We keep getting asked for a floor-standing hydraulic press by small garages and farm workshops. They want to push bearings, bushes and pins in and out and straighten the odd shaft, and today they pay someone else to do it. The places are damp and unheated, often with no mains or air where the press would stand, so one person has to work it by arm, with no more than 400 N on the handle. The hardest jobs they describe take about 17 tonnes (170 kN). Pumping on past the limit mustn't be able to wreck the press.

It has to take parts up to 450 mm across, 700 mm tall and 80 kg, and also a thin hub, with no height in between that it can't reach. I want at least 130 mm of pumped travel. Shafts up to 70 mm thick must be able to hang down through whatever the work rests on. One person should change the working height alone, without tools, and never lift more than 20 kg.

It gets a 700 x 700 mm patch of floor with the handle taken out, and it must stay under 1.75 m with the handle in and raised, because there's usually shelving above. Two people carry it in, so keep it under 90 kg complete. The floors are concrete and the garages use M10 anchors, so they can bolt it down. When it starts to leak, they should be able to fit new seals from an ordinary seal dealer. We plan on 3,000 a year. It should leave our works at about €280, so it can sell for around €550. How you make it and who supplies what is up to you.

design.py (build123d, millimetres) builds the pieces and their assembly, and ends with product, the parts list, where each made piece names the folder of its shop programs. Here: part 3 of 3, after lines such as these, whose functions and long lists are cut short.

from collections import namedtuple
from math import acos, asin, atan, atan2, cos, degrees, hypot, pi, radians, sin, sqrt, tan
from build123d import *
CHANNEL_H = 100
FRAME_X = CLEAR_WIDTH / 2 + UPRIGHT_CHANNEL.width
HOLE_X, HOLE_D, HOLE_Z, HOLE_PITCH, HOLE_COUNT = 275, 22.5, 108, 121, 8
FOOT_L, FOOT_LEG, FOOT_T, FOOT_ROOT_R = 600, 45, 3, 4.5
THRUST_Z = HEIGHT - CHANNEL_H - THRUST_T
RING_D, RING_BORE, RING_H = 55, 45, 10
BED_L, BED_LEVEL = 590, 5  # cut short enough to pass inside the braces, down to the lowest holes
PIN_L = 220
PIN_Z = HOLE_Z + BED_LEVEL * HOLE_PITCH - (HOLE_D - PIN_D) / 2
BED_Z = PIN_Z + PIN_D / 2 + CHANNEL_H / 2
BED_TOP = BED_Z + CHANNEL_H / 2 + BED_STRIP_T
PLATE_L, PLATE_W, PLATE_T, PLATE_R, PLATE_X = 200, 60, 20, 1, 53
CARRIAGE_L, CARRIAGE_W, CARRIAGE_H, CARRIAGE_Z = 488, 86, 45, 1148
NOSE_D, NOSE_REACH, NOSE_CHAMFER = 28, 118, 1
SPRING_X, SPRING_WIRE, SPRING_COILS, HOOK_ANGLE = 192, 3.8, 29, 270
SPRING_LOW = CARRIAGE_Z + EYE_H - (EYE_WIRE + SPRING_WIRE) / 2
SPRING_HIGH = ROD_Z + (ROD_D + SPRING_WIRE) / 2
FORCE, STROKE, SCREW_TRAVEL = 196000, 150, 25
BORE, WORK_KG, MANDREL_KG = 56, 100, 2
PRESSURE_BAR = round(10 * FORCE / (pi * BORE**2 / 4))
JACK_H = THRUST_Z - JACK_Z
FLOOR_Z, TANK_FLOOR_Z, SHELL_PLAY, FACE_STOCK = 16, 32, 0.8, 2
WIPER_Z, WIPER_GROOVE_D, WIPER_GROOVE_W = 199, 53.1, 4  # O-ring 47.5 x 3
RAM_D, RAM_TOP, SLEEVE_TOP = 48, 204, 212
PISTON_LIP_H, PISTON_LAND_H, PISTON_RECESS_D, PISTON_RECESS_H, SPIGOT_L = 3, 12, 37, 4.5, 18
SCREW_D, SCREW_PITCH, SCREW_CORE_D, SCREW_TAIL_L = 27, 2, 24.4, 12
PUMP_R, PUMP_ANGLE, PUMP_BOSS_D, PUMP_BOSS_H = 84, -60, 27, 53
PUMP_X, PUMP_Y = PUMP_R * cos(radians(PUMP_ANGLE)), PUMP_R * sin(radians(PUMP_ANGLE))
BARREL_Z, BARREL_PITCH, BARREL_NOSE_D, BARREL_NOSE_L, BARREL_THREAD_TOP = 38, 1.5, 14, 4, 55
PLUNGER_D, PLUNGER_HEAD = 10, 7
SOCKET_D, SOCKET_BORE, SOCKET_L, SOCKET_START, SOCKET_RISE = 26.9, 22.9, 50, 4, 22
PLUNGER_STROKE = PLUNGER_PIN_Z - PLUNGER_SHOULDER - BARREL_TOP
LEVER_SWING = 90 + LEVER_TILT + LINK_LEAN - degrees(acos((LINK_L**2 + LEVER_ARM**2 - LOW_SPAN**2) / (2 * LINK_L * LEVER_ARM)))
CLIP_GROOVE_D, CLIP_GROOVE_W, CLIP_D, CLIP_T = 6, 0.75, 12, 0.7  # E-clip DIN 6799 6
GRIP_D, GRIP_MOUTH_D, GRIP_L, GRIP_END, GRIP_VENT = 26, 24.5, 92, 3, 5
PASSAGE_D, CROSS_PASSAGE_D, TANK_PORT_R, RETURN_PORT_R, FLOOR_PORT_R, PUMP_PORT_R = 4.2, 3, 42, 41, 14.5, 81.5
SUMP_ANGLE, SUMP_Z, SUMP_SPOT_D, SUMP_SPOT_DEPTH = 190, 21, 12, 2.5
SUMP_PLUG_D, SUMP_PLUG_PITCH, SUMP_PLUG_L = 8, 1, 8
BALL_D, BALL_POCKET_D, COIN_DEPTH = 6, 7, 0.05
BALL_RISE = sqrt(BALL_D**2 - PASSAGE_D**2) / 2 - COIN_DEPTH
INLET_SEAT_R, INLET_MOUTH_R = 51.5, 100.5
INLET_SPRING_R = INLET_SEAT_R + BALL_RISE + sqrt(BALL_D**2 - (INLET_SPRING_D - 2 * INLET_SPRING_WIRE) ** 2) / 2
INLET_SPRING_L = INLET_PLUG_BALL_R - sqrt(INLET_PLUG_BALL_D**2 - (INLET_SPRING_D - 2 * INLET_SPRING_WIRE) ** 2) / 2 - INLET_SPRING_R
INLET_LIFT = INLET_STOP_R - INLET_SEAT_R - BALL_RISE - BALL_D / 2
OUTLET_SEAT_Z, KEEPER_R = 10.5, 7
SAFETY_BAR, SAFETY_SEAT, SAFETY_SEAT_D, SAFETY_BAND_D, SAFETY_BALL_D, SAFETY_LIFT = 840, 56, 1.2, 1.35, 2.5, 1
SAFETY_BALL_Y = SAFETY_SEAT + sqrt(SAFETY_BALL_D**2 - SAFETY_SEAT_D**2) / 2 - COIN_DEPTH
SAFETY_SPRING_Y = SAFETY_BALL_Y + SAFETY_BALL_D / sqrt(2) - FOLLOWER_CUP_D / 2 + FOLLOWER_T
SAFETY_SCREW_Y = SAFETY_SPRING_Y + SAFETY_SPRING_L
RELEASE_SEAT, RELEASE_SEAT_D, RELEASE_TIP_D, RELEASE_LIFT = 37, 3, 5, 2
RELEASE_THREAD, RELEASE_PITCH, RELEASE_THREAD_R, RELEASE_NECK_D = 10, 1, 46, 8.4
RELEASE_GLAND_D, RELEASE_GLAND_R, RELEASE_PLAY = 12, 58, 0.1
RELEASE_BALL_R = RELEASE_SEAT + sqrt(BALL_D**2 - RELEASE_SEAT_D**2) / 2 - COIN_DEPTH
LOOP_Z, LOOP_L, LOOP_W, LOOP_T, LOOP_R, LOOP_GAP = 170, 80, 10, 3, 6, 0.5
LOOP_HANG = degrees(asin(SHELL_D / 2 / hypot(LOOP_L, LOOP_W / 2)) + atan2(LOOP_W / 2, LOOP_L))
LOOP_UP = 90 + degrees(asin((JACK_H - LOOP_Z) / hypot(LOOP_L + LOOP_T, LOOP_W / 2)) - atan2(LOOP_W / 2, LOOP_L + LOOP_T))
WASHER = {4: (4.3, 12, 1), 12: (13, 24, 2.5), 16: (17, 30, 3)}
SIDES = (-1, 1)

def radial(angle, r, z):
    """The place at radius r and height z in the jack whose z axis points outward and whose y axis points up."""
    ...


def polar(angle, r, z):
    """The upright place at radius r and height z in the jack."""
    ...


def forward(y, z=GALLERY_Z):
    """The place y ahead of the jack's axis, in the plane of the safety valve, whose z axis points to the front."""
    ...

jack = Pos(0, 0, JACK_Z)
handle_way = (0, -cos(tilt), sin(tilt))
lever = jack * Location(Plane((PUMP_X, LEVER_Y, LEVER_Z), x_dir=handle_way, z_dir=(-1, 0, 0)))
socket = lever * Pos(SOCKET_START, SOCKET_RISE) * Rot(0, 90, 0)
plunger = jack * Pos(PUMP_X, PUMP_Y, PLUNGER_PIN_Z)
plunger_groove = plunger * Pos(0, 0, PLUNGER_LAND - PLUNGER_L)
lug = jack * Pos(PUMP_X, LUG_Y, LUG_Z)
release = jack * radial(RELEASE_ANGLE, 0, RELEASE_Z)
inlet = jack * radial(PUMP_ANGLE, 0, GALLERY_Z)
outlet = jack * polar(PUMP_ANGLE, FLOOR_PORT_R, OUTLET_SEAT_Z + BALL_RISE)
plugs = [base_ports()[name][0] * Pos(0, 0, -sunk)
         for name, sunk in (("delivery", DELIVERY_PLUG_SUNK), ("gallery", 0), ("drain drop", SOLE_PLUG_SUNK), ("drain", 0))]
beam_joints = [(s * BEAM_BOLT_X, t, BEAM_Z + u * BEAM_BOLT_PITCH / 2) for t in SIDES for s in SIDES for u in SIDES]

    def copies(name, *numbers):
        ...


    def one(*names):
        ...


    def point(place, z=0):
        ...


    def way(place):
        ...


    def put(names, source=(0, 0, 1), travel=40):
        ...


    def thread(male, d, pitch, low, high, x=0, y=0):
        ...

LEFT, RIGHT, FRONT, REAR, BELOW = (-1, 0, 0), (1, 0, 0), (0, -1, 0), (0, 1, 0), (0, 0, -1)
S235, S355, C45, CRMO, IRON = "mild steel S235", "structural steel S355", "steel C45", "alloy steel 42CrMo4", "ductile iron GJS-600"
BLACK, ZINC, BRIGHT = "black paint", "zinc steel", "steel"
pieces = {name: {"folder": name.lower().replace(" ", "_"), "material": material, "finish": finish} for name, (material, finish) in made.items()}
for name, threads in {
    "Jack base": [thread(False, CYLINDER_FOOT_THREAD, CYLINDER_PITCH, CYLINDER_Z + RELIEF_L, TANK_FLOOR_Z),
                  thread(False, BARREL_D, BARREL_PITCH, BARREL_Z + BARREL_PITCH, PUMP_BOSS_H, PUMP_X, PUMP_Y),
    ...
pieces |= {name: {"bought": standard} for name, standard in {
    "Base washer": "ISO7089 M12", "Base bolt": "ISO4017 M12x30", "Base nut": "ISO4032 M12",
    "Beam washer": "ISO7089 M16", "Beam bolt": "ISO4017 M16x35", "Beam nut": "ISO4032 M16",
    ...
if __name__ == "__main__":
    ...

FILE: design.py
    pieces |= {
        "Passage plug": {"bought": "ISO4026 M5x5", "finish": BLACK},
        "Inlet plug": {"bought": "ISO4026 M10x8", "finish": BLACK},
        "Pivot clip": {"bought": f"DIN6799 {CLIP_GROOVE_D}", "finish": "blackened steel", "flexible": True},
        "Brace washer": {"bought": "washer EN 14399-6 13 x 24 x 3", "material": C45, "finish": ZINC},
        "Keeper washer": {"bought": "washer ISO 7093 4.3 x 12 x 1", "material": S235, "finish": ZINC},
        "Release pin": {"bought": "slotted spring pin ISO 8752 4 x 20", "material": "spring steel", "finish": BLACK},
        "Sump plug": {"bought": "taper plug DIN 906 M8x1", "material": C45, "finish": BLACK,
                      "threads": [thread(True, SUMP_PLUG_D, SUMP_PLUG_PITCH, -SUMP_PLUG_L, 0)]},
        "Barrel gasket": {"bought": "copper sealing ring DIN 7603 A 10 x 14 x 1", "material": "copper", "finish": "copper"},
        "Piston seal": {"bought": "piston U-cup 44 x 56 x 8, PU 95 Shore A", "material": "rubber PU", "finish": "#2f6db5 plastic"},
        "Piston backup ring": {"bought": "backup ring 44 x 56 x 2, PU 60 Shore D", "material": "rubber PU", "finish": "white plastic"},
        "Cylinder backup ring": {"bought": "backup ring 61 x 64 x 1.5, PU 60 Shore D", "material": "rubber PU", "finish": "white plastic"},
        "Plunger backup ring": {"bought": "backup ring 6.7 x 10 x 1.2, PU 60 Shore D", "material": "rubber PU", "finish": "white plastic"},
        "Filler plug": {"bought": "oil filler plug 8 mm, NBR", "material": "rubber NBR", "finish": "black rubber"},
        "Safety cap": {"bought": "snap-on protective cap 16 x 3", "material": "TPE", "finish": "#e8323c plastic"},
        "Anchor sign": {"bought": "printed aluminium sign 120 x 60 x 1, self-adhesive", "material": "aluminium", "finish": "#f5c518 plastic"},
    }

    # The pivot pins and the inlet valve's stop pin are free to turn; each is listed with the body that carries it
    bodies = {
        "frame": copies("Upright", 1, 2),
        "bed": [*[c for name in ("Bed channel", "Bed spacer", "Bed rib", "Bed bolt", "Bed nut", "Press plate") for c in copies(name, 1, 2)],
                *copies("Bed strip", 1, 2, 3, 4)],
        "left pin": ["Bed pin-1"],
        "right pin": ["Bed pin-2"],
        "extension screw": one("Extension screw", "Stop pin"),
        "ram": one("Ram", "Piston", "Piston seal", "Piston backup ring", "Ram sleeve"),
        "carriage": [*one("Carriage", "Jack plate", "Nose boss", "Press nose", "Jack base", "Inlet spring", "Inlet stop", "Inlet plug ball", "Inlet plug",
                          "Keeper washer", "Keeper screw", "Safety spring", "Safety screw", "Safety seal", "Safety cap", "Cylinder backup ring",
                          "Cylinder seal", "Cylinder", "Shell gasket", "Shell", "Filler plug", "Cap gasket", "Top cap", "Ram seal",
                          "Barrel gasket", "Pump barrel", "Sump plug"),
                     *[c for name in ("Guide", "Plug ball", "Passage plug") for c in copies(name, 1, 2, 3, 4)],
                     *copies("Spring eye", 1, 2), *copies("Jack screw", 1, 2), *copies("Loop stud", 1, 2)],
        "link": one("Pump link", "Link pin", "Pivot clip"),
        "socket": ["Socket tube-1", *copies("Socket cheek", 1, 2), *copies("Lever pin", 1, 2), *copies("Pivot clip", 2, 3)],
        "handle": one("Handle", "Grip"),
        "plunger": one("Plunger", "Plunger seal", "Plunger backup ring"),
        "release screw": one("Release screw", "Release seal", "Release pin"),
        "release ball": one("Release ball"),
        "inlet ball": one("Inlet ball"),
        "outlet ball": one("Outlet ball"),
        "safety poppet": one("Safety ball", "Safety follower"),
        "loop": one("Carrying loop"),
    }

    # MIG fillet welds; the loop's studs are resistance-welded. The thrust plate is welded along its two outer edges, and to the
    # heels over their middle 110 only; no seam crosses the flanges. The bed's spacers have no bead on the side that guides.
    joins = [
        *[[c, "Lower tie-1", "weld"] for c in copies("Tie tab", 1, 2)],
        *[[c, channel, "weld"] for c in one("Thrust plate", "Beam rib", "Beam cover") + copies("Spring rod", 1, 2)
          for channel in copies("Beam channel", 1, 2)],
        *[[c, channel, "weld"] for c in copies("Bed spacer", 1, 2) + copies("Bed rib", 1, 2) for channel in copies("Bed channel", 1, 2)],
        *[[c, f"Bed channel-{n}", "weld"] for n in (1, 2) for c in copies("Bed strip", n, n + 2)],
        *[[c, "Thrust plate-1", "weld"] for c in one("Locating ring", "Beam rib")],
        *[[c, "Carriage-1", "weld"] for c in copies("Guide", 1, 2, 3, 4) + copies("Spring eye", 1, 2) + one("Nose boss")],
        ["Press nose-1", "Nose boss-1", "press"],
        ["Anchor sign-1", "Beam channel-1", "glue"],
        *[[c, "Shell-1", "weld"] for c in copies("Loop stud", 1, 2)],
        *[[c, "Socket tube-1", "weld"] for c in copies("Socket cheek", 1, 2)],
        *[[c, strip, "rests"] for c in copies("Press plate", 1, 2) for strip in copies("Bed strip", 3, 4)],
        ["Piston-1", "Ram-1", "press"], ["Ram sleeve-1", "Ram-1", "press"], ["Stop pin-1", "Extension screw-1", "press"],
        # Anaerobic compound locks these threads, and seals the sump plug's
        *[[c, "Jack base-1", "glue"] for c in one("Cylinder", "Inlet plug", "Safety screw", "Keeper screw", "Sump plug")],
        ["Release pin-1", "Release screw-1", "press"], ["Safety cap-1", "Jack base-1", "snap"], ["Grip-1", "Handle-1", "press"],
        *[[f"Pivot clip-{n}", pin, "snap"] for n, pin in enumerate(["Link pin-1", *copies("Lever pin", 1, 2)], 1)],
    ]

    screw_turn = 360 * SCREW_TRAVEL / SCREW_PITCH
    release_turn = 360 * RELEASE_LIFT / RELEASE_PITCH
    # The bed has seven working heights: on the highest holes it stands above the nose's tip. Without pins its ends land in the roots of the feet.
    foot_root = FOOT_T + FOOT_ROOT_R - sqrt(FOOT_ROOT_R**2 - (BED_L / 2 - FRAME_X + FOOT_ROOT_R) ** 2)
    bed_low = foot_root - (BED_Z - CHANNEL_H / 2)
    bed_high = CARRIAGE_Z - CARRIAGE_H - BED_TOP - PLATE_T
    outlet_lift = FLOOR_Z - sqrt(BALL_D**2 / 4 - (FLOOR_PORT_R - KEEPER_R - WASHER[4][1] / 2) ** 2) - OUTLET_SEAT_Z - BALL_RISE
    joints = [
        # Only the springs keep the saddle in its ring, where it turns
        {"name": "extension screw", "type": "hinge", "on": "frame", "moves": "extension screw", "at": [0, 0, THRUST_Z - RING_H / 2], "axis": [0, 0, 1],
         "range": [0, screw_turn]},
        {"name": "extension", "type": "slide", "on": "frame", "moves": "ram", "at": point(jack, RAM_TOP), "axis": BELOW, "range": [0, SCREW_TRAVEL]},
        {"name": "press", "type": "slide", "on": "ram", "moves": "carriage", "at": point(jack, WIPER_Z), "axis": BELOW, "range": [0, STROKE]},
        {"name": "link", "type": "hinge", "on": "carriage", "moves": "link", "at": point(lug), "axis": RIGHT},
        # Let go with no work under the nose, the raised handle sinks: its weight puts 85 N on the plunger, whose seal drags with 10
        {"name": "pump", "type": "hinge", "on": "link", "moves": "socket", "at": point(lever), "axis": RIGHT, "range": [0, LEVER_SWING], "holds_by": "posed"},
        {"name": "plunger", "type": "slide", "on": "carriage", "moves": "plunger", "at": point(plunger_groove), "axis": BELOW, "range": [0, PLUNGER_STROKE]},
        {"name": "handle", "type": "slide", "on": "socket", "moves": "handle", "at": point(socket), "axis": handle_way, "range": [0, SOCKET_L + 10],
         "comes_out": True},
        {"name": "release", "type": "screw", "on": "carriage", "moves": "release screw", "at": point(release, RELEASE_GLAND_R), "axis": way(release),
         "pitch": RELEASE_PITCH, "range": [0, 360 * (RELEASE_GLAND_R - RELEASE_THREAD_R) / RELEASE_PITCH], "comes_out": True},
        {"name": "release ball", "type": "slide", "on": "carriage", "moves": "release ball", "at": point(release, RELEASE_BALL_R), "axis": way(release),
         "range": [0, RELEASE_LIFT], "holds_by": "load", "after": {"release": release_turn}},
        {"name": "inlet valve", "type": "slide", "on": "carriage", "moves": "inlet ball", "at": point(inlet, INLET_SEAT_R + BALL_RISE), "axis": way(inlet),
         "range": [0, INLET_LIFT], "holds_by": "load"},
        {"name": "outlet valve", "type": "slide", "on": "carriage", "moves": "outlet ball", "at": point(outlet), "axis": [0, 0, 1],
         "range": [0, outlet_lift], "holds_by": "load"},
        {"name": "safety valve", "type": "slide", "on": "carriage", "moves": "safety poppet", "at": point(jack * forward(SAFETY_BALL_Y)), "axis": FRONT,
         "range": [0, SAFETY_LIFT], "holds_by": "load"},
        {"name": "carrying loop", "type": "hinge", "on": "carriage", "moves": "loop", "at": point(jack, LOOP_Z), "axis": RIGHT,
         "range": [0, LOOP_UP - LOOP_HANG], "holds_by": "hand"},
        *[{"name": name, "type": "slide", "on": "frame", "moves": name, "at": [s * HOLE_X, 0, PIN_Z], "axis": FRONT, "range": [0, PIN_L], "comes_out": True}
          for name, s in zip(("left pin", "right pin"), SIDES)],
        {"name": "bed height", "type": "slide", "on": "frame", "moves": "bed", "at": [0, 0, BED_Z], "axis": [0, 0, 1], "range": [bed_low, bed_high],
         "after": {"left pin": PIN_L, "right pin": PIN_L}, "holds_by": ["Bed pin-1", "Bed channel-1"]},
    ]
    stops = [{"joint": joint, "at": at, "between": one(*pair)} for joint, at, *pair in (
        ("press", 0, "Piston", "Jack base"), ("press", STROKE, "Piston", "Top cap"),
        ("extension screw", 0, "Extension screw", "Ram sleeve"), ("extension screw", screw_turn, "Stop pin", "Ram sleeve"),
        ("pump", 0, "Socket tube", "Pump link"), ("pump", LEVER_SWING, "Plunger", "Pump barrel"),
        ("release", 0, "Release screw", "Release ball"), ("handle", 0, "Handle", "Socket cheek"),
        ("release ball", 0, "Release ball", "Jack base"),
        ("inlet valve", 0, "Inlet ball", "Jack base"), ("inlet valve", INLET_LIFT, "Inlet ball", "Inlet stop"),
        ("outlet valve", 0, "Outlet ball", "Jack base"), ("outlet valve", outlet_lift, "Outlet ball", "Keeper washer"),
        ("safety valve", 0, "Safety ball", "Jack base"),
        ("carrying loop", 0, "Carrying loop", "Shell"), ("carrying loop", LOOP_UP - LOOP_HANG, "Carrying loop", "Thrust plate"),
        ("bed height", bed_low, "Bed channel", "Foot"), ("bed height", bed_high, "Press plate", "Carriage"),
    )]

    weldments = [
        {"group": "tie", "steps": [{"put": one("Lower tie")}, put(["Tie tab-1"], LEFT), put(["Tie tab-2"], RIGHT)]},
        {"group": "top beam", "steps": [{"put": one("Thrust plate")}, put(one("Locating ring"), BELOW), put(one("Beam rib")),
                                        put(["Beam channel-1"], FRONT), put(["Beam channel-2"], REAR), put(copies("Spring rod", 1, 2), BELOW, 60),
                                        put(one("Beam cover"))]},
        {"group": "bed frame", "steps": [{"put": ["Bed channel-2"]}, put(copies("Bed rib", 1, 2), FRONT), put(copies("Bed spacer", 1, 2), FRONT),
                                         put(["Bed channel-1"], FRONT), put(copies("Bed strip", 1, 2), BELOW), put(copies("Bed strip", 3, 4))]},
        # The guides are welded with their fingers clamped to a gauge block of the gap
        {"group": "carriage", "steps": [{"put": one("Carriage")}, put(copies("Guide", 1, 2), FRONT), put(copies("Guide", 3, 4), REAR),
                                        put(copies("Spring eye", 1, 2)), put(one("Nose boss"), BELOW, 60), put(one("Press nose"), BELOW)]},
        {"group": "shell", "steps": [{"put": one("Shell")}, put(one("Carrying loop"), REAR, 80), put(["Loop stud-1"], LEFT), put(["Loop stud-2"], RIGHT)]},
        {"group": "socket", "steps": [{"put": one("Socket tube")}, put(["Socket cheek-1"], LEFT), put(["Socket cheek-2"], RIGHT)]},
    ]
    jack_units = [
        {"group": "screw", "steps": [{"put": one("Ram sleeve")}, put(one("Extension screw"), travel=90), put(one("Stop pin"), FRONT, 50)]},
        {"group": "ram", "steps": [{"put": one("Ram")}, put(["@screw"], travel=90), put(one("Piston"), BELOW),
                                   put(one("Piston backup ring"), BELOW), put(one("Piston seal"), BELOW)]},
        {"group": "cap", "steps": [{"put": one("Top cap")}, put(one("Ram seal")), put(one("Cap gasket"), BELOW)]},
        {"group": "plunger", "steps": [{"put": one("Plunger")}, put(one("Plunger backup ring"), BELOW), put(one("Plunger seal"), BELOW)]},
        {"group": "release", "steps": [{"put": one("Release screw")}, put(one("Release seal"), way(release)), put(one("Release pin"))]},
        {"group": "adjuster", "steps": [{"put": one("Safety screw")}, put(one("Safety seal"), REAR)]},
        {"group": "jack", "steps": [
            # The base is flushed, and each seat coined with at least twice its working load and tried with air
            {"put": one("Jack base")},
            *[put([f"{name}-{n}"], way(place)) for n, place in enumerate(plugs, 1) for name in ("Plug ball", "Passage plug")],
            put(one("Sump plug"), way(radial(SUMP_ANGLE, 0, SUMP_Z))),
            *[put([c], way(inlet), 70) for c in one("Inlet ball", "Inlet spring", "Inlet stop", "Inlet plug ball", "Inlet plug")],
            *[put([c], travel=60) for c in one("Outlet ball", "Keeper washer", "Keeper screw")],
            put(one("Release ball"), way(release), 60), put(["@release"], way(release), 60),
            *[put([c], travel=60) for c in (*one("Barrel gasket", "Pump barrel"), "@plunger")],
            put(one("Pump link"), travel=100), put(one("Link pin"), RIGHT), put(["@socket"], travel=60), put(copies("Lever pin", 1, 2), LEFT),
            *[{"put": copies("Pivot clip", *numbers), "path": [[0, 0, CLIP_D], [40 * s, 0, 0]]} for numbers, s in zip(((1,), (2, 3)), SIDES)],
            *[put([c], travel=JACK_H) for c in (*one("Cylinder backup ring", "Cylinder seal", "Cylinder"), "@ram", "Shell gasket-1", "@shell", "@cap")],
            *[put([c], FRONT) for c in (*one("Safety ball", "Safety follower", "Safety spring"), "@adjuster")],
            put(one("Filler plug"), REAR),  # once the oil stands at the filler's edge
            # Each jack is pumped against a load cell and its screw set to 207 kN; only then is wicking compound run into the dry thread
            put(one("Safety cap"), FRONT),
        ]},
    ]

    def base_bolting(s, *numbers):
        return [put(copies(name, n), (side, 0, 0)) for n in numbers for name, side in (("Base washer", s), ("Base bolt", s), ("Base nut", -s))]

    def stand(n, s):
        """An upright, braced on its foot."""
        pair, outside = (2 * n - 1, 2 * n), (s, 0, 0)
        return [{"put": copies("Upright", n)}, put(copies("Foot", n), outside, 60), put(copies("Brace washer", *pair), outside),
                put(copies("Brace", *pair), outside), *base_bolting(s, *(row + k for row in (4, 8) for k in pair))]

    # The lower joints first, so that no bolt stands in the spanner's way inside the uprights
    beam_bolting = []
    for n, (x, t, z) in sorted(enumerate(beam_joints, 1), key=lambda joint: joint[1][2]):
        beam_bolting += [put(copies("Beam washer", n), (0, t, 0), 90), put(copies("Beam bolt", n), (0, t, 0), 90),
                         {"put": copies("Beam nut", n), "path": [[0, -t * 25, 0], [0, 0, 120]]}]
    erection = [
        {"group": "left stand", "steps": stand(1, -1)}, {"group": "right stand", "steps": stand(2, 1)},
        {"put": ["@tie"]}, put(["@left stand"], LEFT, 60), *base_bolting(-1, 1, 2), put(["@right stand"], RIGHT, 60), *base_bolting(1, 3, 4),
        put(copies("Bed pin", 1, 2), FRONT, PIN_L),
        {"group": "bed", "steps": [{"put": ["@bed frame"]}, put(copies("Bed bolt", 1, 2), REAR, 180), put(copies("Bed nut", 1, 2), FRONT, 60)]},
        put(["@bed"], travel=800), put(["@carriage"], travel=480), put(one("Jack plate"), travel=360), put(["@jack"], travel=360),
        put(copies("Jack screw", 1, 2), BELOW, 70), put(["@top beam"], travel=140), put(copies("Beam shim", 1, 2, 3, 4), travel=120),
        *beam_bolting,
        put(copies("Return spring", 1, 2), FRONT, 140),  # each is hung on its rod, stretched and hooked into its eye
        put(copies("Press plate", 1, 2), FRONT, 420),
        put(one("Anchor sign"), FRONT, 60),
        {"group": "handle", "steps": [{"put": one("Handle")}, put(one("Grip"), handle_way, GRIP_L + 10)]},
        put(["@handle"], handle_way, 300),
    ]

    moves = [({"left pin": PIN_L, "right pin": PIN_L}, 0.4), ({"bed height": -2 * HOLE_PITCH}, 0.5), ({"bed height": 0}, 0.5),
             ({"left pin": 0, "right pin": 0, "extension screw": screw_turn}, 0.5)]
    for k in (1, 2, 3):
        moves += [({"pump": LEVER_SWING, "press": k * STROKE / 3, "inlet valve": 0, "outlet valve": outlet_lift}, 0.55),
                  ({"pump": 0, "inlet valve": INLET_LIFT, "outlet valve": 0}, 0.4)]
    moves += [({"inlet valve": 0, "release": 360, "release ball": RELEASE_PITCH}, 0.5), ({"press": 0}, 1),
              ({"release": 0, "release ball": 0, "extension screw": 0}, 0.5)]
    in_tank = point(jack * polar(PUMP_ANGLE, TANK_PORT_R, TANK_FLOOR_Z + 5))
    in_pump = point(jack * Pos(PUMP_X, PUMP_Y, BARREL_Z + 2))
    under_piston = point(jack, FLOOR_Z + PISTON_RECESS_H / 2)
    nose_tip = [0, 0, CARRIAGE_Z - NOSE_REACH]

    product = {
        "name": "20 t hydraulic H-frame workshop press",
        "yearly": 3000,
        "pieces": pieces,
        "bodies": bodies,
        "joins": joins,
        "joints": joints,
        "stops": stops,
        "loops": [{"between": ["socket", "plunger"], "at": point(plunger), "axis": RIGHT}],
        "couples": [{"follows": "extension", "drive": "extension screw", "ratio": SCREW_PITCH / 360, "between": one("Ram sleeve", "Extension screw")}],
        "springs": [
            *[{"copy": f"Return spring-{n}", "from": ["frame", [s * SPRING_X, 0, SPRING_HIGH]], "to": ["carriage", [s * SPRING_X, 0, SPRING_LOW]]}
              for n, s in enumerate(SIDES, 1)],
            {"copy": "Inlet spring-1", "from": ["carriage", point(inlet, INLET_SPRING_R + INLET_SPRING_L)], "to": ["inlet ball", point(inlet, INLET_SPRING_R)]},
            {"copy": "Safety spring-1", "from": ["carriage", point(jack * forward(SAFETY_SCREW_Y))],
             "to": ["safety poppet", point(jack * forward(SAFETY_SPRING_Y))]},
        ],
        # The hand pump gives 1.6 cm3 a stroke: 0.64 mm of travel, 0.5 mm a second at 45 strokes a minute. The safety valve sets the peak.
        "drives": [{"joint": "press", "by": one("Ram", "Cylinder"), "rated": FORCE, "peak": round(FORCE * SAFETY_BAR / PRESSURE_BAR, -3), "speed": 0.5, "brake": False}],
        "tools": [{"on": "Press nose-1", "at": nose_tip, "payload_kg": MANDREL_KG}, {"on": "Bed channel-1", "at": [0, 0, BED_TOP], "payload_kg": WORK_KG}],
        # The pressing force closes inside the frame; only the weight of the work reaches the feet
        "carries": [{"on": copies("Press plate", 1, 2), "newtons": 10 * WORK_KG}],
        "fills": [{"in": "Shell-1", "of": "mineral oil", "litres": 0.41}],
        "order": weldments + jack_units + erection,
        "show": [{"move": move, "seconds": seconds} for move, seconds in moves],
        "spec": {
            "grams": 81000,
            "size": [610, None, None],
            "mates": [],  # nose and plates are plain, and no face takes a standard tool or line
            "work": [{"drive": "press", "by": "fluid", "out": "press", "travel": STROKE, "newtons": FORCE, "rated": FORCE},
                     {"drive": "pump", "by": "arm", "out": "plunger", "travel": PLUNGER_STROKE, "newtons": FORCE * (PLUNGER_D / BORE) ** 2}],
            "loads": [{"joint": "press", "newtons": FORCE}, {"on": "Thrust plate-1", "newtons": FORCE, "way": [0, 0, 1], "at": [0, 0, THRUST_Z]},
                      *[{"in": c, "bar": PRESSURE_BAR} for c in one("Cylinder", "Pump barrel")]],
            # Suction, delivery, overload and release
            "flows": [{"of": "mineral oil", "bar": bar, "in": source, "out": sink, "open": valves, "shut": dict.fromkeys(valves, 0)}
                      for bar, source, sink, valves in ((0, in_tank, in_pump, {"inlet valve": INLET_LIFT}),
                                                        (PRESSURE_BAR, in_pump, under_piston, {"outlet valve": outlet_lift}),
                                                        (PRESSURE_BAR, in_pump, in_tank, {"safety valve": SAFETY_LIFT}),
                                                        (PRESSURE_BAR, under_piston, in_tank, {"release": release_turn, "release ball": RELEASE_LIFT}))],
        },
    }
